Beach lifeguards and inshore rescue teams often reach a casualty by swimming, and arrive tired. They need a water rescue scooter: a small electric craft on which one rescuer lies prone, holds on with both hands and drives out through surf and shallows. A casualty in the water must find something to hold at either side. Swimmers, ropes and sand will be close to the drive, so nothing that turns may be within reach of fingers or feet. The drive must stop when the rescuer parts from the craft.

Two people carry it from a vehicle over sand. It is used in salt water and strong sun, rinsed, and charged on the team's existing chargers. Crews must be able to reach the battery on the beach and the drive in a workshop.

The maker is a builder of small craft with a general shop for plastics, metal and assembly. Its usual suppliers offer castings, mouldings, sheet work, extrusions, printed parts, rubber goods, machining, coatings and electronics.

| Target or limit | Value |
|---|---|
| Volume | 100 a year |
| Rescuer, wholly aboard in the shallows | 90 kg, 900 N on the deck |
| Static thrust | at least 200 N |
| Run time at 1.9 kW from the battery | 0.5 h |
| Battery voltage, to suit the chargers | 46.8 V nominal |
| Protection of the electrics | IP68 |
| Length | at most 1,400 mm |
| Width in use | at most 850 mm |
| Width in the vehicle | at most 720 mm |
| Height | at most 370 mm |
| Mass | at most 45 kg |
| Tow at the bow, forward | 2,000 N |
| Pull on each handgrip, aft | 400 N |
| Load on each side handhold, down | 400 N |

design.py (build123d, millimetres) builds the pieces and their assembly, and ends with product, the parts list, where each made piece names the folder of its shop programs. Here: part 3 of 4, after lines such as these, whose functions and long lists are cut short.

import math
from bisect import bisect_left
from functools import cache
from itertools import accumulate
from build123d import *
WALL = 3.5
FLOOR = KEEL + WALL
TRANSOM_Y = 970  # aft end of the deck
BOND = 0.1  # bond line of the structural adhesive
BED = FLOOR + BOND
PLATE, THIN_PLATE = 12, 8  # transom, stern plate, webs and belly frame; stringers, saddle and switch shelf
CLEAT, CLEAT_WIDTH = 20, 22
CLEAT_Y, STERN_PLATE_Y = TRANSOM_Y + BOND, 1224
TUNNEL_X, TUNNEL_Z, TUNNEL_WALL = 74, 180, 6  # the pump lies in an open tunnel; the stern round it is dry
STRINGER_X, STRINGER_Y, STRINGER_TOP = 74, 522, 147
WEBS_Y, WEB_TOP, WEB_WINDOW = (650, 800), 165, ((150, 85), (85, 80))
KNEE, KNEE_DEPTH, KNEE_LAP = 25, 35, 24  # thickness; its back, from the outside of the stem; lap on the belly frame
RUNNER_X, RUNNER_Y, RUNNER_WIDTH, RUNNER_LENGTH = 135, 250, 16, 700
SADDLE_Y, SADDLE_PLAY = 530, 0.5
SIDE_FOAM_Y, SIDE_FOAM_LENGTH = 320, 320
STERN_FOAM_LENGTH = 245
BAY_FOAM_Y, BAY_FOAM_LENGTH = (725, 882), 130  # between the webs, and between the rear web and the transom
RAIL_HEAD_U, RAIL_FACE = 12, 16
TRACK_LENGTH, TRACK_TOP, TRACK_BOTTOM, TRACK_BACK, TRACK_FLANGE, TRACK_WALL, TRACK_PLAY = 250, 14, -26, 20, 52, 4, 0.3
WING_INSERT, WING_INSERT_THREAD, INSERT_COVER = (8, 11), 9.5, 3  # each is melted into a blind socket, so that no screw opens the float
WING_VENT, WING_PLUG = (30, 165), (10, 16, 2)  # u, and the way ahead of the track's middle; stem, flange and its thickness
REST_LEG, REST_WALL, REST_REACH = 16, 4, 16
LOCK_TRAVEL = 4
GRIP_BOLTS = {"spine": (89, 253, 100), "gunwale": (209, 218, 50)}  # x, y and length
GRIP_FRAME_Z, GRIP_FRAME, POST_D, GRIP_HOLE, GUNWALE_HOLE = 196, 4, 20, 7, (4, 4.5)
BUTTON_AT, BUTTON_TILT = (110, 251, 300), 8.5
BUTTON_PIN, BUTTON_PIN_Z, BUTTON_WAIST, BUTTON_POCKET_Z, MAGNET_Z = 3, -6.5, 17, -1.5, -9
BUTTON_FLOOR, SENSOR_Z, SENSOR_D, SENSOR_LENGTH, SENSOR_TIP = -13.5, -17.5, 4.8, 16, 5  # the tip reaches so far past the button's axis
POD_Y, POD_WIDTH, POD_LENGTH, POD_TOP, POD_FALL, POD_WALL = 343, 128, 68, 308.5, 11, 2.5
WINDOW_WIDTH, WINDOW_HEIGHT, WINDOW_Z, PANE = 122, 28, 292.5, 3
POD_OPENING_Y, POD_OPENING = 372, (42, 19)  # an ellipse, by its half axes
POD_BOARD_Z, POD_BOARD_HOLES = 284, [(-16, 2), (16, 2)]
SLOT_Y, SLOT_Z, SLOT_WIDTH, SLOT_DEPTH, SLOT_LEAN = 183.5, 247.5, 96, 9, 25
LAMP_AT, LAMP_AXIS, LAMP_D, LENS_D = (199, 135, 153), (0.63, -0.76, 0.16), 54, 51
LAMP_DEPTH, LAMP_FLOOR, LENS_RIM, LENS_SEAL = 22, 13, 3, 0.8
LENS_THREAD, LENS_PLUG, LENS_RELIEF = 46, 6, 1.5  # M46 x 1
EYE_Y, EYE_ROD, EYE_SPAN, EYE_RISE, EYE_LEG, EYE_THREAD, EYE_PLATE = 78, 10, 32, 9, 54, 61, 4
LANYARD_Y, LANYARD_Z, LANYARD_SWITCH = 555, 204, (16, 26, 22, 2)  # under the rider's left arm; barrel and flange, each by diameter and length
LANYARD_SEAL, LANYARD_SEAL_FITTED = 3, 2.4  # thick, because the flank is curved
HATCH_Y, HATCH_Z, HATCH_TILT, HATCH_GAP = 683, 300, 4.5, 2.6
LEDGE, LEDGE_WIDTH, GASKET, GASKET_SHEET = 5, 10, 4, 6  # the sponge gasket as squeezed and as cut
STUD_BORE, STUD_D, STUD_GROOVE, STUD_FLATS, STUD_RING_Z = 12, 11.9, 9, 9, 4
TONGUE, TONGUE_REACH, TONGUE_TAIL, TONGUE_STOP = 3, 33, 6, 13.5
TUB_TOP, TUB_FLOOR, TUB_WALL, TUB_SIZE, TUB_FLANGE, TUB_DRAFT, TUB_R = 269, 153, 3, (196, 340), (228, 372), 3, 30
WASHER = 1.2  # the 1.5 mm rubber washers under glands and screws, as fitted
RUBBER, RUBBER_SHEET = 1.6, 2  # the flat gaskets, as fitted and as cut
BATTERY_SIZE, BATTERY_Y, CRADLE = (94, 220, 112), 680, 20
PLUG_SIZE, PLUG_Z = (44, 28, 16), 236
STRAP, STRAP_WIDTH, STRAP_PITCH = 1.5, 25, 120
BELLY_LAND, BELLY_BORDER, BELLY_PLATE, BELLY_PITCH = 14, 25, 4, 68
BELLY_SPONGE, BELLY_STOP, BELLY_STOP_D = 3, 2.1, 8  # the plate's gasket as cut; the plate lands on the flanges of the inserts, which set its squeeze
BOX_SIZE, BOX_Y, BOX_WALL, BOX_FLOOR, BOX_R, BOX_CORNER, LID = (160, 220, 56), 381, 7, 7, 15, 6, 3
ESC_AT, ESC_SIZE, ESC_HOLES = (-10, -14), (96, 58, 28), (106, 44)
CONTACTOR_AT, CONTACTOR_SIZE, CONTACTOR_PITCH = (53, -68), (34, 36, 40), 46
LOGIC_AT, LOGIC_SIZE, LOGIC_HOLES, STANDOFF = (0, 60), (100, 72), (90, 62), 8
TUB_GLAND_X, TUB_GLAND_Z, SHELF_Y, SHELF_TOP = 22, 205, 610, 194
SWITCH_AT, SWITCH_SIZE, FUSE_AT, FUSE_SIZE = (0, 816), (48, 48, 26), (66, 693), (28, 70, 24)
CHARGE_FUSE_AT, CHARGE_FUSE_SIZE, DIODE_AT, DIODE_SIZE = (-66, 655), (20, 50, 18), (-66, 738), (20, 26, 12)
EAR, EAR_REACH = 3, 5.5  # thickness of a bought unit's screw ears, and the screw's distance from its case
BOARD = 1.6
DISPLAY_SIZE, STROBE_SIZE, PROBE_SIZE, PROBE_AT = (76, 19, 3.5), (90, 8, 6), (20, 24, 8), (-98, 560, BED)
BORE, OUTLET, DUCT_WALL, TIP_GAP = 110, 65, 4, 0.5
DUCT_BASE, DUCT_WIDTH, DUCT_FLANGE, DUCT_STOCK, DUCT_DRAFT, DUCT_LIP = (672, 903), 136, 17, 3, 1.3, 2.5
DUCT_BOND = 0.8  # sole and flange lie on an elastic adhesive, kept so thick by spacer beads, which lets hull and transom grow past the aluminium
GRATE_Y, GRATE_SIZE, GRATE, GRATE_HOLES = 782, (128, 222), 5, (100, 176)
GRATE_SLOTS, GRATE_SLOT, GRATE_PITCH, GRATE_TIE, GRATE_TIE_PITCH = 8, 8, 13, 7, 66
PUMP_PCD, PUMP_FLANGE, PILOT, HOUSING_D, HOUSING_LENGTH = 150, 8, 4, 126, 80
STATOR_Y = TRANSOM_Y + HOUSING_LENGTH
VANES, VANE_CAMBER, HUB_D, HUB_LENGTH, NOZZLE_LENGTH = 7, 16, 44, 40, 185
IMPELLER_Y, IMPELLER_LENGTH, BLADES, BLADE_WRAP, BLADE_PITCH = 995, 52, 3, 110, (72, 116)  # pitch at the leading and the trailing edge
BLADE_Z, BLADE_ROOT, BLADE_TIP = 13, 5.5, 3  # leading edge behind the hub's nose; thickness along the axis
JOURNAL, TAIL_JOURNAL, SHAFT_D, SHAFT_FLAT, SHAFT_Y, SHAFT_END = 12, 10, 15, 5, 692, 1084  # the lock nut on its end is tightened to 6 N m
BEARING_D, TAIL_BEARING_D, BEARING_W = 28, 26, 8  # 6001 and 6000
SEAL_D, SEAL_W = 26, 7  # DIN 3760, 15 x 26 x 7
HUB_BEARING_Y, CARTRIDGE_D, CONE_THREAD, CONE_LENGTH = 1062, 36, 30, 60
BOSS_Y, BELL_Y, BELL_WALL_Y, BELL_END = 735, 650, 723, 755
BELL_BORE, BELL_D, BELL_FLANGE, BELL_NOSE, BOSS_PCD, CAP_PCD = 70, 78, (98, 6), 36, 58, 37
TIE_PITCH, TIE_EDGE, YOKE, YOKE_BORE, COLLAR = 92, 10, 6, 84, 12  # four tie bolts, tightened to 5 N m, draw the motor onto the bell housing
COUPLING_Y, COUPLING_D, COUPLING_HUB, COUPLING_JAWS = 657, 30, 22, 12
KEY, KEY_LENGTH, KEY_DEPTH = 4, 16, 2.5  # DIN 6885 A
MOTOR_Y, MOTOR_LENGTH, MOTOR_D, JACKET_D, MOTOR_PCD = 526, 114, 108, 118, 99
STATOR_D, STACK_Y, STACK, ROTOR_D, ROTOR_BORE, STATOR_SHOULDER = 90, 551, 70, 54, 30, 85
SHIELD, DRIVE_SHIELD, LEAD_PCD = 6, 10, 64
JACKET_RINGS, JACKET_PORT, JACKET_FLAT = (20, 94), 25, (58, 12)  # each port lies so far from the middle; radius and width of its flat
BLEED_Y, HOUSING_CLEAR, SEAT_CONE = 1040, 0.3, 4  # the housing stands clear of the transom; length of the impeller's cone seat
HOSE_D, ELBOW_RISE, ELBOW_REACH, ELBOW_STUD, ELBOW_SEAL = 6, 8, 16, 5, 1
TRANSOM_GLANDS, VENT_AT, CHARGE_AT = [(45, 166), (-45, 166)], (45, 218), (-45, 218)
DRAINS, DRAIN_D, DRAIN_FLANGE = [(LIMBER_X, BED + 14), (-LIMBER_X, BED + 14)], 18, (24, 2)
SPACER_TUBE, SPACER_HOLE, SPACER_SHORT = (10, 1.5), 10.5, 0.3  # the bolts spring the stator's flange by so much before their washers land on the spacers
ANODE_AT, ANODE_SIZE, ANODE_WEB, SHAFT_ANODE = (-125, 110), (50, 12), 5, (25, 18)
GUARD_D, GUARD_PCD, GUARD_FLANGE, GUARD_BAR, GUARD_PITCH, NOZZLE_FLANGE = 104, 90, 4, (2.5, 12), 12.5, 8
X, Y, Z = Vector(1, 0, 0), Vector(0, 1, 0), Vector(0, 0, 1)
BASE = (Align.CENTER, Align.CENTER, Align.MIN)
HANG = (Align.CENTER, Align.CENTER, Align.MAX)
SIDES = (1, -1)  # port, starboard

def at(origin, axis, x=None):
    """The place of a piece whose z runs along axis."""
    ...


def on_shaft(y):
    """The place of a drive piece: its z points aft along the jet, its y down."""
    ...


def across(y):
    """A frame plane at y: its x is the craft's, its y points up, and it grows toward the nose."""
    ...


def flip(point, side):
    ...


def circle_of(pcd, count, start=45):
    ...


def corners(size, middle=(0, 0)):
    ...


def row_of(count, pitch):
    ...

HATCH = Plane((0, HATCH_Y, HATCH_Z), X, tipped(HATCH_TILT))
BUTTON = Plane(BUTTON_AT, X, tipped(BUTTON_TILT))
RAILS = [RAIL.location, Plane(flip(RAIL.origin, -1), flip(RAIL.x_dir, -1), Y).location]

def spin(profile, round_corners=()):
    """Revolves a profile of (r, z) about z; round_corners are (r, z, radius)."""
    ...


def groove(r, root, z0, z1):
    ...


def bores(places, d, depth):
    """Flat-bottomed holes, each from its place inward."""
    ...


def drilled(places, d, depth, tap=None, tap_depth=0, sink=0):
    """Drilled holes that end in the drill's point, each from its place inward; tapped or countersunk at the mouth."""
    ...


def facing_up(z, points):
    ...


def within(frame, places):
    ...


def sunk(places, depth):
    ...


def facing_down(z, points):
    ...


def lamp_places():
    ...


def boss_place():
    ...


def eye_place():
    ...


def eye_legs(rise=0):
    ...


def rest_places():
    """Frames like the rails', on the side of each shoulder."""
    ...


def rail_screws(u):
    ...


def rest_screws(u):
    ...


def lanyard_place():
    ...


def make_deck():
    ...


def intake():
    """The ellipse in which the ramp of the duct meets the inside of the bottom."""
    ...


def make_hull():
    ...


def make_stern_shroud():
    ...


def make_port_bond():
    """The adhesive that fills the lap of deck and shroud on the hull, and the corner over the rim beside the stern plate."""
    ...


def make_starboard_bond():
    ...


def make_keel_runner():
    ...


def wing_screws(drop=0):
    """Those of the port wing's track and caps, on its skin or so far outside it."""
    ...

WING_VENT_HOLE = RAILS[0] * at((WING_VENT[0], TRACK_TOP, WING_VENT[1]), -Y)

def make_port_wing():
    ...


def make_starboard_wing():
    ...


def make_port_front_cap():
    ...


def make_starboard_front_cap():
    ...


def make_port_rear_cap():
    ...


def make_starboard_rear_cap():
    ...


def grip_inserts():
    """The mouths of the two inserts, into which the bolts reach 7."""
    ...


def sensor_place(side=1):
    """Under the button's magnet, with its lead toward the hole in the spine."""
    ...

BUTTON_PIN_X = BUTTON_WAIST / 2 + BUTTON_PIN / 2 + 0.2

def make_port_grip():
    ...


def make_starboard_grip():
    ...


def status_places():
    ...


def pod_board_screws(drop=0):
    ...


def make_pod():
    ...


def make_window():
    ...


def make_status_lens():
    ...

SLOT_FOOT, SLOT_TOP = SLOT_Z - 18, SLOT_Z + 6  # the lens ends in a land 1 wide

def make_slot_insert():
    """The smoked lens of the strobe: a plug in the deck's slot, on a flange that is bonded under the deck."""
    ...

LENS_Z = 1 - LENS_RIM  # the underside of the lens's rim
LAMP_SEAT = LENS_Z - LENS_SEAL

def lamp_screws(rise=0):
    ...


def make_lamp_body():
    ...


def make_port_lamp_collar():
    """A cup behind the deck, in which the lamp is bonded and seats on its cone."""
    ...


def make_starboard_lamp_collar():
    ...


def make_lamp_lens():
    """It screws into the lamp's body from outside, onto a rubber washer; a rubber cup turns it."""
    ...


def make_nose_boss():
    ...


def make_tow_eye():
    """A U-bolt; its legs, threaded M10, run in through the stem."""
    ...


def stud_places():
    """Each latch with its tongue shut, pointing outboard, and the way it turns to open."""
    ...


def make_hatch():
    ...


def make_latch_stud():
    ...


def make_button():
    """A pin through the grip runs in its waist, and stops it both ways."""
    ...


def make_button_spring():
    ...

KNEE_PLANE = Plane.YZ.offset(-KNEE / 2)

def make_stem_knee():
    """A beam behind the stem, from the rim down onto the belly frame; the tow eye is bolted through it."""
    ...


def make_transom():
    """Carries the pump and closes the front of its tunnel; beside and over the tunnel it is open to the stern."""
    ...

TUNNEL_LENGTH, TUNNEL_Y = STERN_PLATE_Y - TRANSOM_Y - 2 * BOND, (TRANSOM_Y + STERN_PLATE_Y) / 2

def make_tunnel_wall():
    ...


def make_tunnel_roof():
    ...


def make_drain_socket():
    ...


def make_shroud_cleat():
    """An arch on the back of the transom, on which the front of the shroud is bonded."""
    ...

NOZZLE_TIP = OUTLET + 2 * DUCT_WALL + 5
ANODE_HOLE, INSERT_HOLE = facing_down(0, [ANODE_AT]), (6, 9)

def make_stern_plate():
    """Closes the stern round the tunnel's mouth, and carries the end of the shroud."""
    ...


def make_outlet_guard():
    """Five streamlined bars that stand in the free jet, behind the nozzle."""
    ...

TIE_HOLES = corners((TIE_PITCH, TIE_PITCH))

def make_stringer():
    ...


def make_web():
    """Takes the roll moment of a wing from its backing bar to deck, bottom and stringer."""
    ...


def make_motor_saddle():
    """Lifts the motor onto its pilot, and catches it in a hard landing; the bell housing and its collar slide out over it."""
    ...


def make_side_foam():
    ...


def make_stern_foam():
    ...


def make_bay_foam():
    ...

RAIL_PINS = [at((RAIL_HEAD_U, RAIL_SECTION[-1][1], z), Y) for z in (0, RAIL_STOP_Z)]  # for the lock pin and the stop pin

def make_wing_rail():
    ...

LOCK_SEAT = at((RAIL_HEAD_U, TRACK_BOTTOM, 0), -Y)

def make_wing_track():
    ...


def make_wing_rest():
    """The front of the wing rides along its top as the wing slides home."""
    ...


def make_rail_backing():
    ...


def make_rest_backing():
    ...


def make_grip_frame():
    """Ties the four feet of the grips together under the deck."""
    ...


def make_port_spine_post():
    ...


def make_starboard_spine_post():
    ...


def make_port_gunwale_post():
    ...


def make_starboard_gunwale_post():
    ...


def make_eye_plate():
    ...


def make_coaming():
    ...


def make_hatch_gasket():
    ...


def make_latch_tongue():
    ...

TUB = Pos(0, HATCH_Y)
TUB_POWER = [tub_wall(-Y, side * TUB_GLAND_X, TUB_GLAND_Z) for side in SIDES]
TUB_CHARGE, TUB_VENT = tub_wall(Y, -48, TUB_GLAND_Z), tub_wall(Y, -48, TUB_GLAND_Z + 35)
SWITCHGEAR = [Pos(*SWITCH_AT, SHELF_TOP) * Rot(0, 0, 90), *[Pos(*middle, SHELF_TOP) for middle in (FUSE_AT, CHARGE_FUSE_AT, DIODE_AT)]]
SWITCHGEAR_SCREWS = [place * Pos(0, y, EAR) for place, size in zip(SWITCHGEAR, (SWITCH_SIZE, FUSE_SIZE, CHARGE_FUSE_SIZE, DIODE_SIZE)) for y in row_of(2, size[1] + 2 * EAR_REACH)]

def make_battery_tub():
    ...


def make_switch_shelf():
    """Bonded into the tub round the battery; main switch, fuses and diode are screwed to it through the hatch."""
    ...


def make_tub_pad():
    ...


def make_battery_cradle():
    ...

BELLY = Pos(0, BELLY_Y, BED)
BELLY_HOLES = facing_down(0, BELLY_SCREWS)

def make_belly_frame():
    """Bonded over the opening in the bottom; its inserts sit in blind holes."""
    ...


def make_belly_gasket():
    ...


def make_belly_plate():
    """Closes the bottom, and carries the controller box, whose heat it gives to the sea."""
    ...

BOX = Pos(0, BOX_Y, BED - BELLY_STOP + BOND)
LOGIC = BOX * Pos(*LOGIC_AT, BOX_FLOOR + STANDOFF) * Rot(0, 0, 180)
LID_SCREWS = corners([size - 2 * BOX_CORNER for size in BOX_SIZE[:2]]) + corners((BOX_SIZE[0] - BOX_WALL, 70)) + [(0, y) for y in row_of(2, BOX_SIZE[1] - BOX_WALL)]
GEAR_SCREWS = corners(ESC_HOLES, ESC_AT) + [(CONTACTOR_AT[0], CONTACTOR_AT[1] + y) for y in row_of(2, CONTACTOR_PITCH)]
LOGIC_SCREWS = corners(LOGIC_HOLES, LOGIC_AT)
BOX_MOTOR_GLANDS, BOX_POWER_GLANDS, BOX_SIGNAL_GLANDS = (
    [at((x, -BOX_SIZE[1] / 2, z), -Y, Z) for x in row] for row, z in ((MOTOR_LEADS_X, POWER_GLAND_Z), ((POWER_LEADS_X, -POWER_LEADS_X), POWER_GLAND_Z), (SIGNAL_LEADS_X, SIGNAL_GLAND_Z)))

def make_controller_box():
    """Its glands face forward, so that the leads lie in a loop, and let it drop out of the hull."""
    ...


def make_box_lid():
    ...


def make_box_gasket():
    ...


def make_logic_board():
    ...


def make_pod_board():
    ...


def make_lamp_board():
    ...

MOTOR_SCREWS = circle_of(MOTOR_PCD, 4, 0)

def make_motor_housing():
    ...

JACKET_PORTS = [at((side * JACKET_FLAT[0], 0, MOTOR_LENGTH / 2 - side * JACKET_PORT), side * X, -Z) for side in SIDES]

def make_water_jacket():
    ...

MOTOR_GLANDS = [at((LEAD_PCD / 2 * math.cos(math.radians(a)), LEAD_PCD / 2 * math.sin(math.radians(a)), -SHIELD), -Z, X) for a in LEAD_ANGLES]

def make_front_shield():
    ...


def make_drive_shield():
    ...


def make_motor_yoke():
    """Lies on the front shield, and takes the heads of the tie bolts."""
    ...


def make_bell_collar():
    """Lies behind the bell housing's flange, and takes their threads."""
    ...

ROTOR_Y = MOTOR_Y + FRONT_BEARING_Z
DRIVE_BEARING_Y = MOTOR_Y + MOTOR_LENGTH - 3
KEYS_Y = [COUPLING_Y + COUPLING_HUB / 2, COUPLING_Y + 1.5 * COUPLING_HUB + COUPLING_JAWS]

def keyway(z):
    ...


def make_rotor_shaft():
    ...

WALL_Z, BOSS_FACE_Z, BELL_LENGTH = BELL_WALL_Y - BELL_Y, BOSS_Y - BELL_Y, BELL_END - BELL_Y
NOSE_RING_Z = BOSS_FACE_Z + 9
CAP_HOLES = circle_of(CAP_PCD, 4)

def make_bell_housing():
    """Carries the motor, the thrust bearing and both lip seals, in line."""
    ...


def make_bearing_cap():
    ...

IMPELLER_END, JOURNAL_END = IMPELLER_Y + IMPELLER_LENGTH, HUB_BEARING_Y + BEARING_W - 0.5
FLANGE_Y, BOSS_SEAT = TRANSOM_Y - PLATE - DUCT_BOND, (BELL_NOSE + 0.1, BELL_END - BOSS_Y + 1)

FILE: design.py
def make_sole_bond():
    """The adhesive between the duct and the bottom."""
    with BuildPart() as bond:
        with BuildSketch(Plane.XY.offset(FLOOR)):
            with Locations((0, DUCT_BASE[0])):
                Rectangle(DUCT_WIDTH, DUCT_BASE[1] - DUCT_BASE[0], align=(Align.CENTER, Align.MIN))
            add(intake(), mode=Mode.SUBTRACT)
            with Locations(*corners(GRATE_HOLES, (0, GRATE_Y))):
                Circle(3, mode=Mode.SUBTRACT)
        extrude(amount=DUCT_BOND)
    return bond.part


def make_flange_bond():
    """The adhesive between the duct and the transom; the pilot only locates."""
    with BuildPart() as bond:
        with BuildSketch():
            RectangleRounded(DUCT_WIDTH, DUCT_WIDTH, 10)
            Circle(BORE / 2 + DUCT_WALL + BOND, mode=Mode.SUBTRACT)
            with Locations(*circle_of(PUMP_PCD, 4)):
                Circle(SPACER_HOLE / 2, mode=Mode.SUBTRACT)
        extrude(amount=DUCT_BOND)
    return bond.part


GRATE_BORES = facing_down(0, corners(GRATE_HOLES))


def make_intake_grate():
    with BuildPart() as grate:
        with BuildSketch():
            for x in row_of(GRATE_SLOTS, GRATE_PITCH):
                with Locations((x, 0)):
                    SlotOverall(round(195 * math.sqrt(1 - (2 * x / BORE) ** 2)), GRATE_SLOT, rotation=90)
            with GridLocations(0, GRATE_TIE_PITCH, 1, 2):
                Rectangle(GRATE_SIZE[0], GRATE_TIE, mode=Mode.SUBTRACT)
            slots = faces()
            RectangleRounded(*GRATE_SIZE, 25)
            add(slots, mode=Mode.SUBTRACT)
        extrude(amount=GRATE)
        add(drilled(GRATE_BORES, 5.5, GRATE + 1, sink=11.2), mode=Mode.SUBTRACT)
    return grate.part


SPIGOT_R = BORE / 2 + DUCT_WALL + 0.05
IMPELLER_HOUSING = [(SPIGOT_R + 0.5, HOUSING_CLEAR), (HOUSING_D / 2, HOUSING_CLEAR), (HOUSING_D / 2, HOUSING_LENGTH), (SPIGOT_R + 0.5, HOUSING_LENGTH), (SPIGOT_R, HOUSING_LENGTH - 0.5),
                    (SPIGOT_R, HOUSING_LENGTH - PILOT - 0.4), (BORE / 2, HOUSING_LENGTH - PILOT - 0.4), (BORE / 2, PILOT), (SPIGOT_R, PILOT), (SPIGOT_R, HOUSING_CLEAR + 0.5)]
BLEED = at((0, -HOUSING_D / 2, BLEED_Y - TRANSOM_Y), -Y, X)


def make_impeller_housing():
    """It seats on the duct's pilot, metal on metal, and centres the stator in turn."""
    with BuildPart() as housing:
        add(spin(IMPELLER_HOUSING))
        add(bores([BLEED], 5, 10), mode=Mode.SUBTRACT)  # M5
    return housing.part


def make_pump_spacer():
    """Runs from the duct's flange through transom and stator to each pump bolt's washer: it limits the squeeze on the plastic flange, and bears the rest of the preload."""
    with BuildPart() as spacer:
        with BuildSketch():
            Circle(SPACER_TUBE[0] / 2)
            Circle(SPACER_TUBE[0] / 2 - SPACER_TUBE[1], mode=Mode.SUBTRACT)
        extrude(amount=STATOR_Y + PUMP_FLANGE - FLANGE_Y - SPACER_SHORT)
    return spacer.part


def blade_line(degrees):
    """How far aft a blade has come at that angle; its pitch grows from the leading to the trailing edge."""
    lead, trail = BLADE_PITCH
    return BLADE_Z + degrees / 360 * (lead + (trail - lead) * degrees / (2 * BLADE_WRAP))


def impeller_blank(stock=0):
    """Hub and blades, as a right-hand screw, with stock on the tips and the end faces."""
    tip, root = BORE / 2 - TIP_GAP + stock, HUB_D / 2 - 2
    with BuildPart(mode=Mode.PRIVATE) as blade:
        for degrees in [k * BLADE_WRAP / 8 for k in range(9)]:
            full = 0.6 + 0.4 * math.sin(math.pi * degrees / BLADE_WRAP)
            with BuildSketch(Plane.XZ.rotated((0, 0, degrees))):
                Polygon(*[(r, blade_line(degrees) + way * thick * full / 2) for r, thick, way in ((root, BLADE_ROOT, -1), (tip, BLADE_TIP, -1), (tip, BLADE_TIP, 1), (root, BLADE_ROOT, 1))], align=None)
        loft()
    with BuildPart(mode=Mode.PRIVATE) as blank:
        add(spin([(0, -stock), (12 - stock, -stock), (HUB_D / 2, BLADE_Z - 4), (HUB_D / 2, IMPELLER_LENGTH + stock), (0, IMPELLER_LENGTH + stock)]))
        with PolarLocations(0, BLADES):
            add(blade.part)
    return blank.part


def impeller_bore():
    with BuildSketch(mode=Mode.PRIVATE) as bore:
        Circle(JOURNAL / 2 + 0.01)
        with Locations((0, -SHAFT_FLAT - 0.05)):
            Rectangle(20, 5, align=(Align.CENTER, Align.MAX), mode=Mode.SUBTRACT)
    return bore.sketch


IMPELLER_SEAT = [(0, 0), (SHAFT_D / 2, 0), (JOURNAL / 2 - 0.01, SEAT_CONE), (0, SEAT_CONE)]


def make_impeller():
    with BuildPart() as impeller:
        add(impeller_blank())
        extrude(impeller_bore(), IMPELLER_LENGTH, mode=Mode.SUBTRACT)
        add(spin(IMPELLER_SEAT), mode=Mode.SUBTRACT)
    return impeller.part


SLEEVE_BORE, SLEEVE_LENGTH, SLEEVE_RING = TAIL_JOURNAL + 0.04, HUB_BEARING_Y - IMPELLER_END, (12.4, 2)  # the recess of an O-ring, which seals it to the shaft
SLEEVE = [(SLEEVE_RING[0] / 2, 0), (SHAFT_D / 2, 0), (SHAFT_D / 2, SLEEVE_LENGTH - 3), (SHAFT_D / 2 - 1.25, SLEEVE_LENGTH), (SLEEVE_BORE / 2, SLEEVE_LENGTH),
          (SLEEVE_BORE / 2, SLEEVE_RING[1]), (SLEEVE_RING[0] / 2, SLEEVE_RING[1])]


def make_seal_sleeve():
    with BuildPart() as sleeve:
        add(spin(SLEEVE))
    return sleeve.part


def make_stator_nozzle():
    """Its pilot, the face of its flange and the bore of its hub are machined in one set-up, so that the tail bearing lies in line."""
    inner, outer, straight = BORE / 2, BORE / 2 + DUCT_WALL, HUB_LENGTH + 10
    with BuildPart() as stator:
        with BuildSketch(Plane.XZ):
            with BuildLine():  # a convex wall down to the outlet
                Polyline((inner, straight), (inner, -PILOT), (outer, -PILOT), (outer, straight))
                TangentArc((outer, straight), (NOZZLE_TIP / 2, NOZZLE_LENGTH - 16), tangent=(0, 1))
                Polyline((NOZZLE_TIP / 2, NOZZLE_LENGTH - 16), *groove(NOZZLE_TIP / 2, GUARD_D / 2, NOZZLE_LENGTH - NOZZLE_FLANGE, NOZZLE_LENGTH)[:3], (OUTLET / 2, NOZZLE_LENGTH), (OUTLET / 2, NOZZLE_LENGTH - 10))
                TangentArc((inner, straight), (OUTLET / 2, NOZZLE_LENGTH - 10), tangent=(0, 1))
            make_face()
        revolve(axis=Axis.Z)
        with BuildSketch():
            RectangleRounded(HOUSING_D + 2, HOUSING_D + 2, 11)
            Circle(inner + 2, mode=Mode.SUBTRACT)
            with Locations(*circle_of(PUMP_PCD, 4)):
                Circle(SPACER_HOLE / 2, mode=Mode.SUBTRACT)
        extrude(amount=PUMP_FLANGE)
        with BuildPart(mode=Mode.PRIVATE) as vane:  # its leading edge meets the swirl, at 50 degrees
            with BuildSketch(Plane.YZ.offset(CARTRIDGE_D / 2)):
                SlotArc(Edge.make_tangent_arc((-VANE_CAMBER / 2, HUB_LENGTH - 3), (0, -1), (VANE_CAMBER / 2, 3)), 3)
            extrude(amount=inner + 1 - CARTRIDGE_D / 2)
        with PolarLocations(0, VANES):
            add(vane.part)
        Cylinder(HUB_D / 2, HUB_LENGTH, align=BASE)
        Cylinder(CARTRIDGE_D / 2 + 0.05, HUB_LENGTH, align=BASE, mode=Mode.SUBTRACT)
        add(bores(facing_up(NOZZLE_LENGTH, circle_of(GUARD_PCD, 4)), 3.3, NOZZLE_FLANGE), mode=Mode.SUBTRACT)
    return stator.part


HUB_SEAL_Z, THREAD_Z, MOUTH_Z, MOUTH_R = 2.5, 28, HUB_LENGTH - 3.5, CONE_THREAD / 2 + 0.3

CARTRIDGE = [(SHAFT_D / 2 + 0.5, 0), (CARTRIDGE_D / 2 - 0.5, 0), (CARTRIDGE_D / 2, 0.5), (CARTRIDGE_D / 2, HUB_LENGTH), (MOUTH_R + 0.4, HUB_LENGTH), (MOUTH_R, HUB_LENGTH - 0.7),
             (MOUTH_R, MOUTH_Z), (CONE_THREAD / 2, MOUTH_Z), (CONE_THREAD / 2, THREAD_Z),
             (CONE_THREAD / 2 + 0.3, THREAD_Z), (CONE_THREAD / 2 + 0.3, THREAD_Z - 4), (TAIL_BEARING_D / 2 + 0.5, THREAD_Z - 4), (TAIL_BEARING_D / 2, THREAD_Z - 5),
             (TAIL_BEARING_D / 2, HUB_SEAL_Z), (SHAFT_D / 2 + 0.5, HUB_SEAL_Z)]


def make_hub_cartridge():
    with BuildPart() as cartridge:
        add(spin(CARTRIDGE))
    return cartridge.part


CONE_PLUG, CONE_RING = 12, (-3.3, 0)  # its O-ring lies in the thread's relief
TAIL_CONE = [(0, 4), (10, 4), (10, -CONE_PLUG), (CONE_THREAD / 2 - 1, -CONE_PLUG), (CONE_THREAD / 2, 1 - CONE_PLUG), *groove(CONE_THREAD / 2, CONE_THREAD / 2 - 1.3, *CONE_RING)[:3],
             (HUB_D / 2, 0), (HUB_D / 2, 18), (7, CONE_LENGTH), (0, CONE_LENGTH)], [(HUB_D / 2, 18, 60), (7, CONE_LENGTH, 3)]


def make_tail_cone():
    """A screwdriver reaches its slot through the nozzle."""
    with BuildPart() as cone:
        add(spin(*TAIL_CONE))
        with Locations((0, 0, CONE_LENGTH)):
            Box(HUB_D, 2, 4, align=HANG, mode=Mode.SUBTRACT)
    return cone.part


# ---- Bought parts, to their catalogue sizes

HEADS = {  # diameter and height of the head, and the key's size
    "ISO4762": {3: (5.5, 3, 2.5), 4: (7, 4, 3), 5: (8.5, 5, 4), 6: (10, 6, 5)},
    "ISO7380": {5: (9.5, 2.75, 3), 6: (10.5, 3.3, 4)},
    "ISO10642": {4: (8.96, 2.48, 2.5), 5: (11.2, 3.1, 3), 6: (13.44, 3.72, 4)},
    "TAPPING": {2.9: (5.5, 2.4, 2), 4.2: (8, 3.5, 3)},
}


@cache
def screw(standard, d, length):
    head, height, key = HEADS[standard][d]
    tip = [(0, -length), (0.1 * d, -length), (d / 2, 0.8 * d - length)] if standard == "TAPPING" else [(0, -length), (0.38 * d, -length), (d / 2, 0.12 * d - length)]
    crown = {"ISO4762": [(d / 2, 0), (head / 2, 0), (head / 2, 0.9 * height), (0.45 * head, height), (0, height)], "ISO10642": [(d / 2, -height), (head / 2, 0), (0, 0)]}
    domed = [(d / 2, 0), (head / 2, 0), (head / 2, 0.2 * height), (0.42 * head, 0.6 * height), (0.25 * head, height), (0, height)]
    with BuildPart() as part:
        add(spin(tip + crown.get(standard, domed)))
        with BuildSketch(Plane.XY.offset(0 if standard == "ISO10642" else height)):
            RegularPolygon(key / 2, 6, major_radius=False)
        extrude(amount=-0.55 * height, mode=Mode.SUBTRACT)
    return part.part


def make_set_screw():
    with BuildPart() as part:
        add(spin([(0, -6), (1.55, -6), (2, -5.5), (2, 0), (0, 0)]))
        with BuildSketch():
            RegularPolygon(1, 6, major_radius=False)
        extrude(amount=-2.3, mode=Mode.SUBTRACT)
    return part.part


@cache
def ring(bore, outside, height, align=BASE):
    """A washer, an insert, or with no bore a pin, magnet or pad."""
    with BuildPart() as part:
        Cylinder(outside / 2, height, align=align)
        if bore:
            Cylinder(bore / 2, height, align=align, mode=Mode.SUBTRACT)
    return part.part


@cache
def nut(d, flats, height, collar=0):
    with BuildPart() as part:
        with BuildSketch():
            RegularPolygon(flats / 2, 6, major_radius=False)
        extrude(amount=height)
        if collar:
            Cylinder(0.47 * flats, height + collar, align=BASE)
        Cylinder(d / 2, height + collar, align=BASE, mode=Mode.SUBTRACT)
    return part.part


@cache
def o_ring(bore, cord):
    with BuildPart() as part:
        Torus((bore + cord) / 2, cord / 2)
    return part.part


@cache
def bearing_inner(bore, outside):
    return ring(bore, bore + 0.3 * (outside - bore), BEARING_W)


@cache
def bearing_outer(bore, outside):
    """The outer ring with balls and seals."""
    r, land = bore / 2 + 0.15 * (outside - bore) + 0.05, outside / 2 - 2.2
    with BuildPart() as part:
        add(spin([(r, 0.3), (land, 0.3), (land, 0), (outside / 2, 0), (outside / 2, BEARING_W), (land, BEARING_W), (land, BEARING_W - 0.3), (r, BEARING_W - 0.3)]))
    return part.part


@cache
def make_lip_seal():
    """Its open side, with the garter spring, faces the water at +z."""
    r, out, w = SHAFT_D / 2, SEAL_D / 2, SEAL_W
    with BuildPart() as seal:
        add(spin([(r + 1.5, 0), (out - 0.4, 0), (out, 0.7), (out, w - 0.7), (out - 0.4, w), (out - 1.4, w), (out - 1.5, 2), (r + 2.1, 2), (r + 2.5, 6), (r + 1.6, 6.6), (r, 5), (r + 1.4, 2)]))
    return seal.part


def make_circlip():
    with BuildPart() as clip:
        with BuildSketch():
            Circle(7.2)
            with GridLocations(6.7, 0, 2, 1):
                with Locations((0, -6.7)):
                    Circle(1.9)
            Circle(5.75, mode=Mode.SUBTRACT)
            Rectangle(3.3, 12, align=(Align.CENTER, Align.MAX), mode=Mode.SUBTRACT)
        extrude(amount=1)
    return clip.part


def make_key():
    with BuildPart() as key:
        add(keyway(0))
    return key.part


def coupling_jaws(height):
    with BuildPart(mode=Mode.PRIVATE) as jaws:
        with BuildSketch():
            with PolarLocations(0, 2, 45):
                Polygon((8, -3), (16, -6), (16, 6), (8, 3), align=None)
            Circle(COUPLING_D / 2, mode=Mode.INTERSECT)
        extrude(amount=height)
    return jaws.part


COUPLING_SCREW = at((0, KEY_DEPTH - JOURNAL / 2 - KEY - 6, COUPLING_HUB / 2), -Y)


def make_coupling_hub():
    with BuildPart() as hub:
        add(ring(JOURNAL + 0.02, COUPLING_D, COUPLING_HUB))
        add(Pos(0, 0, COUPLING_HUB) * coupling_jaws(COUPLING_JAWS - 1))
        Box(KEY, JOURNAL / 2 + 1.8, COUPLING_HUB, align=(Align.CENTER, Align.MAX, Align.MIN), mode=Mode.SUBTRACT)
        add(bores(sunk([COUPLING_SCREW], -3), 4, 10), mode=Mode.SUBTRACT)
    return hub.part


def make_coupling_spider():
    with BuildPart() as spider:
        Cylinder(COUPLING_D / 2, COUPLING_JAWS, align=BASE)
        with PolarLocations(0, 2, angular_range=180):
            add(coupling_jaws(COUPLING_JAWS), mode=Mode.SUBTRACT)
    return spider.part


def make_motor_stator():
    with BuildPart() as stator:
        add(spin([(ROTOR_D / 2 + 0.6, 0), (29, 0), (29, -8), (41, -8), (41, 0), (STATOR_D / 2, 0), (STATOR_D / 2, STACK), (41, STACK), (41, STACK + 8), (29, STACK + 8), (29, STACK), (ROTOR_D / 2 + 0.6, STACK)]))
    return stator.part


@cache
def gland(d, flats, height, cable):
    with BuildPart() as part:
        add(spin([(cable / 2, -8), (d / 2, -8), (d / 2, 0), (d / 2, 6), (0.55 * flats, 7), (0.55 * flats, height - 5), (0.4 * flats, height), (cable / 2, height)]))
        add(nut(cable, flats, 4))
    return part.part


def make_hose_elbow():
    """Its body swivels on the stud, and a union nut grips the hose."""
    outlet = at((0, 0, ELBOW_RISE), X)
    with BuildPart() as elbow:
        add(ring(0, 5, ELBOW_STUD, HANG))
        add(nut(2.5, 8, 3))
        with Locations((0, 0, 3)):
            Box(8, 8, ELBOW_RISE + 1.5, align=BASE)
        add(outlet * ring(0, 7, 6))
        add(outlet * Pos(0, 0, 6) * nut(2.5, 8, ELBOW_REACH - 6))
        add(bores([Pos(0, 0, ELBOW_RISE + 2)], 2.5, 16) + bores([outlet * Pos(0, 0, ELBOW_REACH)], 2.4, ELBOW_REACH), mode=Mode.SUBTRACT)
    return elbow.part


def make_screw_plug():
    with BuildPart() as plug:
        add(spin([(0, -12), (6, -12), (6, 0), (8.5, 0), (8.5, 3), (0, 3)]))
        add(Pos(0, 0, -4) * nut(0.1, 6, 7).fuse(Solid.make_cylinder(1, 7)), mode=Mode.SUBTRACT)
    return plug.part


def make_vent():
    with BuildPart() as vent:
        add(spin([(2, -10), (6, -10), (6, 0), (8.5, 0), (8.5, 6), (7, 7.5), (0, 7.5), (0, 4), (2, 4)]))
    return vent.part


def make_wing_insert():
    with BuildPart() as insert:
        add(ring(0, *WING_INSERT, HANG))
        add(bores([Location()], 5, WING_INSERT_THREAD), mode=Mode.SUBTRACT)
    return insert.part


def make_belly_insert():
    with BuildPart() as insert:
        add(ring(5, INSERT_HOLE[0], 8, HANG))
        add(ring(5, BELLY_STOP_D, BELLY_STOP))
    return insert.part


def make_wing_plug():
    stem, flange, thickness = WING_PLUG
    with BuildPart() as plug:
        add(spin([(0, -WALL), (stem / 2, -WALL), (stem / 2, 0), (flange / 2, 0), (flange / 2, thickness), (0, thickness)]))
    return plug.part


def make_lock_body():
    with BuildPart() as body:
        add(ring(4.06, 8, 15, HANG))
        add(nut(4.06, 10, 5))
    return body.part


def make_lock_pin():
    with BuildPart() as pin:
        add(spin([(0, -15 - LOCK_TRAVEL), (1.7, -15 - LOCK_TRAVEL), (2, -14.7 - LOCK_TRAVEL), (2, 5), (5.6, 5), (5.6, 10), (9, 15.5), (8.3, 19), (4, 22), (0, 22.3)]))
    return pin.part


def make_anode():
    d, height = ANODE_SIZE
    with BuildPart() as anode:
        add(spin([(2.75, 0), (d / 2, 0), (d / 2, height), (6, height), (6, ANODE_WEB), (2.75, ANODE_WEB)], [(d / 2, height, 6)]))
    return anode.part


SHAFT_ANODE_SCREW = at((0, -SHAFT_D / 2 - 6, SHAFT_ANODE[1] / 2), -Y)


def make_shaft_anode():
    with BuildPart() as anode:
        add(ring(SHAFT_D + 0.05, *SHAFT_ANODE))
        chamfer(anode.edges().filter_by(GeomType.CIRCLE).group_by(Axis.Z)[0].sort_by(SortBy.RADIUS)[-1], 3)
        add(bores([SHAFT_ANODE_SCREW], 4, 8), mode=Mode.SUBTRACT)
    return anode.part


def make_battery():
    with BuildPart() as pack:
        with BuildSketch():
            RectangleRounded(*BATTERY_SIZE[:2], 12)
        extrude(amount=BATTERY_SIZE[2])
        fillet(pack.edges().filter_by(Plane.XY), 4)
    return pack.part


def make_battery_plug():
    """The keyed, sealed plug of the pack's power and charge leads."""
    with BuildPart() as plug:
        Box(*PLUG_SIZE, align=BASE)
        fillet(plug.edges().filter_by(Axis.Z), 5)
    return plug.part


def make_battery_strap():
    width, _, height = BATTERY_SIZE
    with BuildPart() as strap:
        with BuildSketch(Plane.XZ):
            with Locations((0, height / 2)):
                RectangleRounded(width + 2 * STRAP, height + 2 * STRAP, 4 + STRAP)
                RectangleRounded(width, height, 4, mode=Mode.SUBTRACT)
        extrude(amount=STRAP_WIDTH / 2, both=True)
    return strap.part


def cased(size, ears):
    """A potted unit with screw ears at those places."""
    with BuildPart() as unit:
        Box(*size, align=BASE)
        fillet(unit.edges().filter_by(Axis.Z), 3)
        with BuildSketch():
            for x, y in ears:
                SlotCenterPoint((x / 2, y / 2), (x, y), 9)
            with Locations(*ears):
                Circle(2.25, mode=Mode.SUBTRACT)
        extrude(amount=EAR)
    return unit.part


def make_speed_controller():
    return cased(ESC_SIZE, corners(ESC_HOLES))


def make_contactor():
    return cased(CONTACTOR_SIZE, [(0, y) for y in row_of(2, CONTACTOR_PITCH)])


def shelf_unit(size):
    return cased(size, [(0, y) for y in row_of(2, size[1] + 2 * EAR_REACH)])


def make_main_switch():
    top = SWITCH_SIZE[2]
    with BuildPart() as switch:
        add(shelf_unit(SWITCH_SIZE))
        add(bores([Pos(0, 0, top)], 10.1, 8) + bores([Pos(0, 0, top - 4.9)], 16.2, 3.1), mode=Mode.SUBTRACT)  # the knob's stem and its collar
    return switch.part


def make_main_switch_knob():
    with BuildPart() as knob:
        add(spin([(0, -8), (8, -8), (8, -5), (5, -5), (5, 0), (18, 0), (18, 4), (0, 4)]))
        Box(34, 8, 15, align=BASE)
    return knob.part


def make_lanyard_switch():
    d, length, flange, thickness = LANYARD_SWITCH
    with BuildPart() as switch:
        add(spin([(0, -length), (d / 2, -length), (d / 2, 0), (flange / 2, 0), (flange / 2, thickness), (0, thickness)]))
    return switch.part


def make_lanyard_key():
    """A magnetic cap over the switch's flange. The coiled cord from its eye to the rider's wrist is not drawn"""
    radius, floor = LANYARD_SWITCH[2] / 2 + 0.1, LANYARD_SWITCH[3]
    with BuildPart() as key:
        add(spin([(0, floor), (radius, floor), (radius, 0.5), (radius + 1.5, 0.5), (radius + 1.5, floor + 2.5), (radius + 0.5, floor + 3.5), (0, floor + 3.5)]))
        with BuildSketch(Plane.XY.offset(floor + 0.5)):
            SlotCenterPoint((radius, 0), (radius + 6, 0), 9)
            with Locations((radius + 6, 0)):
                Circle(2, mode=Mode.SUBTRACT)
        extrude(amount=2)
    return key.part


def make_charge_socket():
    """A sealed M22 barrel under a cap."""
    with BuildPart() as socket:
        add(spin([(0, -32), (8, -32), (8, -22), (11, -22), (11, 0), (14, 0), (14, 3), (12, 4), (0, 4)]))
    return socket.part


def make_standoff():
    with BuildPart() as standoff:
        Cylinder(0.59 * 5.5, STANDOFF, align=BASE)
        chamfer(standoff.edges().filter_by(GeomType.CIRCLE), 0.44)
        with BuildSketch():
            RegularPolygon(5.5 / 2, 6, major_radius=False, rotation=30)
        extrude(amount=STANDOFF, mode=Mode.INTERSECT)
        add(bores([Pos(0, 0, STANDOFF)], 3, 6), mode=Mode.SUBTRACT)
        add(spin([(0, -6), (1.2, -6), (1.5, -5.7), (1.5, -0.75), (1.175, -0.75), (1.175, 0), (0, 0)]))
    return standoff.part


def block(*size):
    with BuildPart() as part:
        Box(*size, align=BASE)
    return part.part


# ---- Helpers for the product's description


def both(places):
    """Places on the port side, and then their mirror images."""
    return [*places, *[at(flip(p.position, -1), flip(Plane(p).z_dir, -1)) for p in places]]


def behind(places, depth):
    """The other side of a wall: each place sunk so deep, and turned round."""
    return [place * at((0, 0, -depth), -Z, X) for place in places]


def listed(vector):
    return [round(v, 4) for v in Vector(vector)]


def axis_of(place):
    return listed(Plane(place).z_dir)


def named(piece, *numbers):
    """Copies by their numbers; one number is a count."""
    return [f"{piece}-{k}" for k in (range(1, numbers[0] + 1) if len(numbers) == 1 else numbers)]


def put(copies, way, travel):
    return {"put": [copies] if isinstance(copies, str) else copies, "from": listed(way), "travel": travel}


def via(copy, *moves):
    """A way in of several straight moves, told from the copy's place outward."""
    return {"put": [copy], "path": [listed(move) for move in moves]}


def each(piece, places, travel, first=1):
    """One step a copy, each along its own axis."""
    return [put(f"{piece}-{k}", axis_of(place), travel) for k, place in enumerate(places, first)]


def group(name, way, travel, *steps):
    return [{"group": name, "steps": list(steps)}, put(f"@{name}", way, travel)]


def thread(male, d, pitch, start, end, place=Location()):
    return {"male": male, "d": d, "pitch": pitch, "from": listed((place * Pos(0, 0, start)).position), "to": listed((place * Pos(0, 0, end)).position)}


def cable(d, colour, *way):
    return {"d": d, "finish": f"{colour} rubber", "through": [["hull", listed(point), listed(Vector(heading).normalized())] for point, heading in way]}


def ribbon(d, colours, aside, *way):
    """Single wires side by side."""
    return [cable(d, colour, *[(Vector(point) + aside.normalized() * shift, heading) for point, heading in way]) for colour, shift in zip(colours, row_of(len(colours), d + 0.1))]


def loop(place, top):
    """From a gland of the controller box, up in a half circle and back over its lid."""
    (tip, _), radius = passing(place, 1, 25)[1], (top - place.position.Z) / 2
    return [*passing(place, 1, 25), (tip + (Z - Y) * radius, Z), (tip + Z * 2 * radius, Y)]


def backward(way):
    return [(point, -Vector(heading)) for point, heading in way[::-1]]


def plug(place, at_xy, z, heading):
    """Where a cable meets its plug on a board."""
    return (place * Pos(*at_xy, z)).position, heading


def passing(place, way, length=22):
    """The straight run of a cable through a gland, outward (1) or inward (-1)."""
    return [((place * Pos(0, 0, z)).position, Plane(place).z_dir * way) for z in (-8, length)[::way]]


if __name__ == "__main__":
    lamps, latches = lamp_places(), [place for place, _ in stud_places()]
    buttons = [at(flip(BUTTON_AT, side), BUTTON.z_dir, X) for side in SIDES]
    button_pins = both([BUTTON.location * at((BUTTON_PIN_X, -14, BUTTON_PIN_Z), Y)])
    sensors, grip_mouths = [sensor_place(side) for side in SIDES], both(grip_inserts())
    grip_heads = both(facing_down(GRIP_FRAME_Z - GRIP_FRAME, [bolt[:2] for bolt in GRIP_BOLTS.values()]))
    rests, lanyard = rest_places(), lanyard_place() * Pos(0, 0, LANYARD_SEAL_FITTED)
    lanyard_nut = behind([lanyard], WALL + 2 * LANYARD_SEAL_FITTED)[0]
    rails = [RAILS[0], RAILS[1] * Rot(180, 0, 0)]
    stop_pins = [rail * RAIL_PINS[1] * Pos(0, 0, -23) for rail in rails]
    locks = [rail * LOCK_SEAT for rail in RAILS]
    wing_inserts, wing_heads, wing_plugs = both(wing_screws()), both(wing_screws(TRACK_WALL)), both([WING_VENT_HOLE])
    eye_back = behind([eye_place()], KNEE_DEPTH)[0]
    eye_nuts = behind(eye_legs(), KNEE_DEPTH + EYE_PLATE)
    display = at((0, POD_Y + PANE, WINDOW_Z), Y, X)
    strobe = at((0, SLOT_Y, SLOT_FOOT), -Z, X)
    lamp_glands = behind(lamps, LAMP_DEPTH)
    on_washers = lambda frame, places: sunk(within(frame, places), -WASHER)
    *tub_power, tub_charge, tub_vent = on_washers(TUB, [*TUB_POWER, TUB_CHARGE, TUB_VENT])
    battery = Pos(0, BATTERY_Y, TUB_FLOOR + STRAP)
    battery_plug = at((-BATTERY_SIZE[0] / 2, BATTERY_Y, PLUG_Z), -X, Y)
    switch, fuse, charge_fuse, diode = SWITCHGEAR
    box_motor, box_power, box_signal = (on_washers(BOX, places) for places in (BOX_MOTOR_GLANDS, BOX_POWER_GLANDS, BOX_SIGNAL_GLANDS))
    belly_plate = BELLY * Pos(0, 0, -BELLY_STOP - BELLY_PLATE)
    motor, drive_end, bell, pump = (on_shaft(y) for y in (MOTOR_Y, MOTOR_Y + MOTOR_LENGTH, BELL_Y, TRANSOM_Y))
    motor_glands = within(motor, MOTOR_GLANDS)
    transom_glands = [at((x, TRANSOM_Y + WASHER, z), Y, X) for x, z in TRANSOM_GLANDS]
    *drains, anode, hull_vent, charge_socket = [at((x, STERN_PLATE_Y + PLATE, z), Y, X) for x, z in (*DRAINS, ANODE_AT, VENT_AT, CHARGE_AT)]
    hull_vent, charge_socket = sunk([hull_vent, charge_socket], -WASHER)
    small_seals = [tub_charge, tub_vent, *box_motor, *box_signal, *transom_glands, hull_vent]
    elbows = [*within(motor, sunk(JACKET_PORTS, -ELBOW_SEAL)), pump * BLEED]
    hubs = [on_shaft(COUPLING_Y), on_shaft(COUPLING_Y + 2 * COUPLING_HUB + COUPLING_JAWS) * Rot(0, 180, 0)]
    bearings = [on_shaft(y) for y in (ROTOR_Y, DRIVE_BEARING_Y, BELL_WALL_Y)]
    seals = [on_shaft(BELL_END - 4 - SEAL_W * k) for k in (1, 2)] + [on_shaft(STATOR_Y + HUB_SEAL_Z + SEAL_W) * Rot(180, 0, 0)]
    pump_heads = within(on_shaft(STATOR_Y), facing_up(PUMP_FLANGE, circle_of(PUMP_PCD, 4)))
    guard, shaft_anode = on_shaft(STATOR_Y + NOZZLE_LENGTH), on_shaft(IMPELLER_Y - 1 - SHAFT_ANODE[1])
    amidships = lambda y, side: Pos(0, y) * Rot(0, 0, 90 - 90 * side) * Plane.XZ.location

    runner, track, rail, backing, stringer = make_keel_runner(), make_wing_track(), make_wing_rail(), make_rail_backing(), make_stringer()
    button, spring, stud, tongue, status_lens = make_button(), make_button_spring(), make_latch_stud(), make_latch_tongue(), make_status_lens()
    lamp_body, lamp_lens, lamp_board, side_foam, stern_foam, bay_foam = make_lamp_body(), make_lamp_lens(), make_lamp_board(), make_side_foam(), make_stern_foam(), make_bay_foam()
    wing_insert, wing_plug, lock_body, lock_pin, elbow, vent = make_wing_insert(), make_wing_plug(), make_lock_body(), make_lock_pin(), make_hose_elbow(), make_vent()
    web, tunnel_wall, rest, rest_backing, drain_socket, drain_plug = make_web(), make_tunnel_wall(), make_wing_rest(), make_rest_backing(), make_drain_socket(), make_screw_plug()
    key, coupling_hub, set_screw, standoff, strap = make_key(), make_coupling_hub(), make_set_screw(), make_standoff(), make_battery_strap()
    small_gland, large_gland, tub_pad, spacer, belly_insert = gland(12, 15, 22, 7), gland(16, 19, 25, 8.2), make_tub_pad(), make_pump_spacer(), make_belly_insert()

    assembly = Compound(children=[
        Location() * make_hull(),  # Hull-1
        Location() * make_deck(),  # Deck-1
        Location() * make_stern_shroud(),  # Stern shroud-1
        Location() * make_port_bond(),  # Port bond-1
        Location() * make_starboard_bond(),  # Starboard bond-1
        *[Pos(side * RUNNER_X, RUNNER_Y + RUNNER_LENGTH / 2) * runner for side in SIDES],  # Keel runner
        KNEE_PLANE.location * make_stem_knee(),  # Stem knee-1
        across(TRANSOM_Y).location * make_transom(),  # Transom-1
        across(CLEAT_Y + CLEAT).location * make_shroud_cleat(),  # Shroud cleat-1
        across(STERN_PLATE_Y + PLATE).location * make_stern_plate(),  # Stern plate-1
        *[Pos(x, TUNNEL_Y, BED) * Plane.YZ.location * tunnel_wall for x in (TUNNEL_X, -TUNNEL_X - TUNNEL_WALL)],  # Tunnel wall
        Pos(0, TUNNEL_Y, TUNNEL_Z) * make_tunnel_roof(),  # Tunnel roof-1
        *[Plane.YZ.offset(x).location * stringer for x in (STRINGER_X, -STRINGER_X - THIN_PLATE)],  # Stringer
        *[amidships(y, side) * Pos(0, 0, -PLATE / 2) * web for side in SIDES for y in WEBS_Y],  # Web
        across(SADDLE_Y + THIN_PLATE).location * make_motor_saddle(),  # Motor saddle-1
        *[amidships(SIDE_FOAM_Y + SIDE_FOAM_LENGTH / 2, side) * side_foam for side in SIDES],  # Side foam
        *[amidships(y, side) * bay_foam for side in SIDES for y in BAY_FOAM_Y],  # Bay foam
        *[amidships(TRANSOM_Y + BOND + STERN_FOAM_LENGTH / 2, side) * stern_foam for side in SIDES],  # Stern foam
        guard * make_outlet_guard(),  # Outlet guard-1
        *[guard * place * screw("TAPPING", 4.2, 13) for place in facing_up(GUARD_FLANGE, circle_of(GUARD_PCD, 4))],  # Guard screw
        *[place * drain_socket for place in drains],  # Drain socket
        *[place * Pos(0, 0, DRAIN_FLANGE[1]) * ring(12.2, 15.5, 1.5) for place in drains],  # Drain seal
        *[place * Pos(0, 0, DRAIN_FLANGE[1] + 1.5) * drain_plug for place in drains],  # Drain plug
        boss_place() * make_nose_boss(),  # Nose boss-1
        eye_place() * make_tow_eye(),  # Tow eye-1
        eye_back * make_eye_plate(),  # Eye plate-1
        *[place * nut(10, 16, 5) for place in eye_legs()],  # Eye collar nut
        *[place * nut(10, 16, 8.4, 3) for place in eye_nuts],  # Eye nut

        Location() * make_port_wing(),  # Port wing-1
        Location() * make_starboard_wing(),  # Starboard wing-1
        Location() * make_port_front_cap(),  # Port front cap-1
        Location() * make_starboard_front_cap(),  # Starboard front cap-1
        Location() * make_port_rear_cap(),  # Port rear cap-1
        Location() * make_starboard_rear_cap(),  # Starboard rear cap-1
        *[place * track for place in RAILS],  # Wing track
        *[place * wing_insert for place in wing_inserts],  # Wing insert
        *[place * screw("ISO7380", 5, 12) for place in wing_heads],  # Wing screw
        *[place * wing_plug for place in wing_plugs],  # Wing plug
        *[place * lock_body for place in locks],  # Lock body
        *[place * lock_pin for place in locks],  # Lock pin
        *[place * rail for place in rails],  # Wing rail
        *[place * ring(0, 4, 26) for place in stop_pins],  # Stop pin
        *[place * backing for place in RAILS],  # Rail backing
        *[place * screw("ISO10642", 6, 35) for place in rail_screws(RAIL_FACE)],  # Rail screw
        *[place * rest for place in rests],  # Wing rest
        *[place * rest_backing for place in rests],  # Rest backing
        *[place * screw("ISO7380", 6, 20) for place in rest_screws(REST_WALL)],  # Rest screw

        Location() * make_port_grip(),  # Port grip-1
        Location() * make_starboard_grip(),  # Starboard grip-1
        Pos(0, 0, GRIP_FRAME_Z - GRIP_FRAME) * make_grip_frame(),  # Grip frame-1
        Location() * make_port_spine_post(),  # Port spine post-1
        Location() * make_starboard_spine_post(),  # Starboard spine post-1
        Location() * make_port_gunwale_post(),  # Port gunwale post-1
        Location() * make_starboard_gunwale_post(),  # Starboard gunwale post-1
        *[place * ring(6, 7, 8, HANG) for place in grip_mouths],  # Grip insert
        *[place * screw("ISO4762", 6, GRIP_BOLTS["spine"][2]) for place in grip_heads[::2]],  # Spine bolt
        *[place * screw("ISO4762", 6, GRIP_BOLTS["gunwale"][2]) for place in grip_heads[1::2]],  # Gunwale bolt
        buttons[0] * button,  # Speed button-1
        buttons[1] * button,  # Run button-1
        *[place * Pos(0, 0, BUTTON_FLOOR) * spring for place in buttons],  # Button spring
        *[place * Pos(0, 0, MAGNET_Z) * ring(0, 6, 10) for place in buttons],  # Button magnet
        *[place * ring(0, BUTTON_PIN, 30) for place in button_pins],  # Button pin
        *[place * ring(0, SENSOR_D, SENSOR_LENGTH, Align.CENTER) for place in sensors],  # Button sensor

        Location() * make_pod(),  # Pod-1
        at((0, POD_Y + PANE, WINDOW_Z), -Y, X) * make_window(),  # Window-1
        display * block(*DISPLAY_SIZE),  # Display-1
        *[place * status_lens for place in status_places()],  # Status lens
        Pos(0, POD_OPENING_Y, POD_BOARD_Z) * make_pod_board(),  # Pod board-1
        *[place * screw("TAPPING", 2.9, 9.5) for place in pod_board_screws(BOARD)],  # Pod board screw
        Location() * make_slot_insert(),  # Slot insert-1
        strobe * block(*STROBE_SIZE),  # Strobe-1
        Location() * make_port_lamp_collar(),  # Port lamp collar-1
        Location() * make_starboard_lamp_collar(),  # Starboard lamp collar-1
        *[place * lamp_body for place in lamps],  # Lamp body
        *[place * Pos(0, 0, LENS_Z) * lamp_lens for place in lamps],  # Lamp lens
        *[place * Pos(0, 0, LAMP_SEAT) * ring(LENS_THREAD, LENS_D, LENS_SEAL) for place in lamps],  # Lens seal
        *[place * Pos(0, 0, -LAMP_FLOOR) * lamp_board for place in lamps],  # Lamp board
        *[lamp * place * screw("ISO4762", 3, 6) for lamp in lamps for place in lamp_screws(BOARD)],  # Lamp screw
        *[place * small_gland for place in lamp_glands],  # Lamp gland

        Location() * make_coaming(),  # Coaming-1
        HATCH.location * make_hatch_gasket(),  # Hatch gasket-1
        Location() * make_hatch(),  # Hatch-1
        *[place * stud for place in latches],  # Latch stud
        *[place * Pos(0, 0, STUD_RING_Z) * o_ring(9, 2) for place in latches],  # Latch O-ring
        *[place * tongue for place in sunk(latches, LEDGE + TONGUE)],  # Latch tongue
        *[place * ring(5.3, 15, 1) for place in behind(latches, LEDGE + TONGUE)],  # Latch washer
        *[place * screw("ISO7380", 5, 8) for place in behind(latches, LEDGE + TONGUE + 1)],  # Latch screw
        *[Pos(side * (STRINGER_X + THIN_PLATE / 2), HATCH_Y, STRINGER_TOP) * tub_pad for side in SIDES],  # Tub pad
        TUB * make_battery_tub(),  # Battery tub-1
        Pos(0, BATTERY_Y, TUB_FLOOR) * make_battery_cradle(),  # Battery cradle-1
        battery * make_battery(),  # Battery-1
        battery_plug * make_battery_plug(),  # Battery plug-1
        *[battery * Pos(0, y) * strap for y in row_of(2, STRAP_PITCH)],  # Battery strap
        Pos(0, 0, SHELF_TOP - THIN_PLATE) * make_switch_shelf(),  # Switch shelf-1
        switch * make_main_switch(),  # Main switch-1
        switch * Pos(0, 0, SWITCH_SIZE[2]) * make_main_switch_knob(),  # Main switch knob-1

        fuse * shelf_unit(FUSE_SIZE),  # Fuse-1
        charge_fuse * shelf_unit(CHARGE_FUSE_SIZE),  # Charge fuse-1
        diode * shelf_unit(DIODE_SIZE),  # Charge diode-1
        *[place * screw("TAPPING", 4.2, 13) for place in SWITCHGEAR_SCREWS],  # Switchgear screw
        *[place * ring(16, 20, WASHER, HANG) for place in tub_power + box_power],  # Power gland seal
        *[place * ring(12, 16, WASHER, HANG) for place in small_seals],  # Gland seal
        *[place * large_gland for place in tub_power],  # Tub power gland
        *[place * nut(16, 19, 2.8) for place in behind(tub_power, TUB_WALL + WASHER)],  # Tub power gland nut
        tub_charge * small_gland,  # Charge gland-1
        *[place * vent for place in (tub_vent, hull_vent)],  # Vent
        *[place * nut(12, 15, 2.8) for place in behind([tub_charge, tub_vent], TUB_WALL + WASHER)],  # Tub nut

        BELLY * make_belly_frame(),  # Belly frame-1
        *[place * belly_insert for place in within(BELLY, BELLY_HOLES)],  # Belly insert
        BELLY * Pos(0, 0, -BELLY_SPONGE) * make_belly_gasket(),  # Belly gasket-1
        belly_plate * make_belly_plate(),  # Belly plate-1
        *[place * screw("ISO10642", 5, 12) for place in within(belly_plate, BELLY_HOLES)],  # Belly screw
        BOX * make_controller_box(),  # Controller box-1
        BOX * Pos(*ESC_AT, BOX_FLOOR) * make_speed_controller(),  # Speed controller-1
        BOX * Pos(*CONTACTOR_AT, BOX_FLOOR) * make_contactor(),  # Contactor-1
        *[BOX * place * screw("ISO4762", 4, 8) for place in facing_up(BOX_FLOOR + EAR, GEAR_SCREWS)],  # Gear screw
        *[BOX * place * standoff for place in facing_up(BOX_FLOOR, LOGIC_SCREWS)],  # Standoff
        LOGIC * make_logic_board(),  # Logic board-1
        *[BOX * place * screw("ISO4762", 3, 6) for place in facing_up(BOX_FLOOR + STANDOFF + BOARD, LOGIC_SCREWS)],  # Board screw
        *[place * small_gland for place in box_motor + box_signal],  # Box gland
        *[place * large_gland for place in box_power],  # Box power gland
        BOX * Pos(0, 0, BOX_SIZE[2]) * make_box_gasket(),  # Box gasket-1
        BOX * Pos(0, 0, BOX_SIZE[2] + RUBBER) * make_box_lid(),  # Box lid-1
        *[BOX * place * screw("ISO4762", 3, 10) for place in facing_up(BOX_SIZE[2] + RUBBER + LID, LID_SCREWS)],  # Lid screw
        Pos(PROBE_AT) * block(*PROBE_SIZE),  # Leak probe-1
        *[place * small_gland for place in transom_glands],  # Transom gland
        lanyard * make_lanyard_switch(),  # Lanyard switch-1
        lanyard * make_lanyard_key(),  # Lanyard key-1
        *[place * ring(16, 22, LANYARD_SEAL, HANG) for place in (lanyard, lanyard_nut)],  # Lanyard seal
        lanyard_nut * nut(16, 22, 3),  # Lanyard nut-1
        charge_socket * make_charge_socket(),  # Charge socket-1
        charge_socket * ring(22, 28, WASHER, HANG),  # Socket seal-1
        behind([charge_socket], PLATE + WASHER)[0] * nut(22, 27, 3),  # Socket nut-1

        motor * make_motor_housing(),  # Motor housing-1
        motor * make_water_jacket(),  # Water jacket-1
        *[motor * Pos(0, 0, z) * o_ring(103, 3) for z in JACKET_RINGS],  # Jacket O-ring
        on_shaft(STACK_Y) * make_motor_stator(),  # Motor stator-1
        on_shaft(STACK_Y) * ring(ROTOR_BORE, ROTOR_D, STACK),  # Motor rotor-1
        on_shaft(ROTOR_Y) * make_rotor_shaft(),  # Rotor shaft-1
        motor * make_front_shield(),  # Front shield-1
        drive_end * make_drive_shield(),  # Drive shield-1
        on_shaft(MOTOR_Y - SHIELD - YOKE) * make_motor_yoke(),  # Motor yoke-1
        *[motor * place * screw("ISO4762", 4, 20) for place in facing_down(-SHIELD - YOKE, MOTOR_SCREWS)],  # Front shield screw
        *[drive_end * place * screw("ISO10642", 4, 20) for place in facing_up(DRIVE_SHIELD, MOTOR_SCREWS)],  # Drive shield screw
        *[place * small_gland for place in motor_glands],  # Motor gland
        *[place * elbow for place in elbows],  # Hose elbow
        *[place * ring(5.1, 8, ELBOW_SEAL, HANG) for place in elbows[:2]],  # Elbow seal
        *[place * bearing_inner(JOURNAL, BEARING_D) for place in bearings],  # Bearing inner ring
        *[place * bearing_outer(JOURNAL, BEARING_D) for place in bearings],  # Bearing outer ring
        *[on_shaft(y) * key for y in KEYS_Y],  # Key
        *[place * coupling_hub for place in hubs],  # Coupling hub
        on_shaft(COUPLING_Y + COUPLING_HUB) * make_coupling_spider(),  # Coupling spider-1
        *[place * COUPLING_SCREW * set_screw for place in hubs],  # Coupling screw

        bell * make_bell_housing(),  # Bell housing-1
        bell * Pos(0, 0, NOSE_RING_Z) * o_ring(33, 2),  # Bell O-ring-1
        bell * Pos(0, 0, BELL_FLANGE[1]) * make_bell_collar(),  # Bell collar-1
        *[motor * place * screw("ISO4762", 6, 150) for place in facing_down(-SHIELD - YOKE, TIE_HOLES)],  # Tie bolt
        *[bell * place * screw("ISO4762", 5, 20) for place in facing_down(WALL_Z, circle_of(BOSS_PCD, 4))],  # Bell screw
        on_shaft(BELL_WALL_Y - 4) * make_bearing_cap(),  # Bearing cap-1
        *[bell * place * screw("ISO4762", 4, 10) for place in facing_down(WALL_Z - 4, CAP_HOLES)],  # Bearing cap screw
        on_shaft(BELL_WALL_Y - 1) * make_circlip(),  # Circlip-1
        *[place * make_lip_seal() for place in seals],  # Lip seal
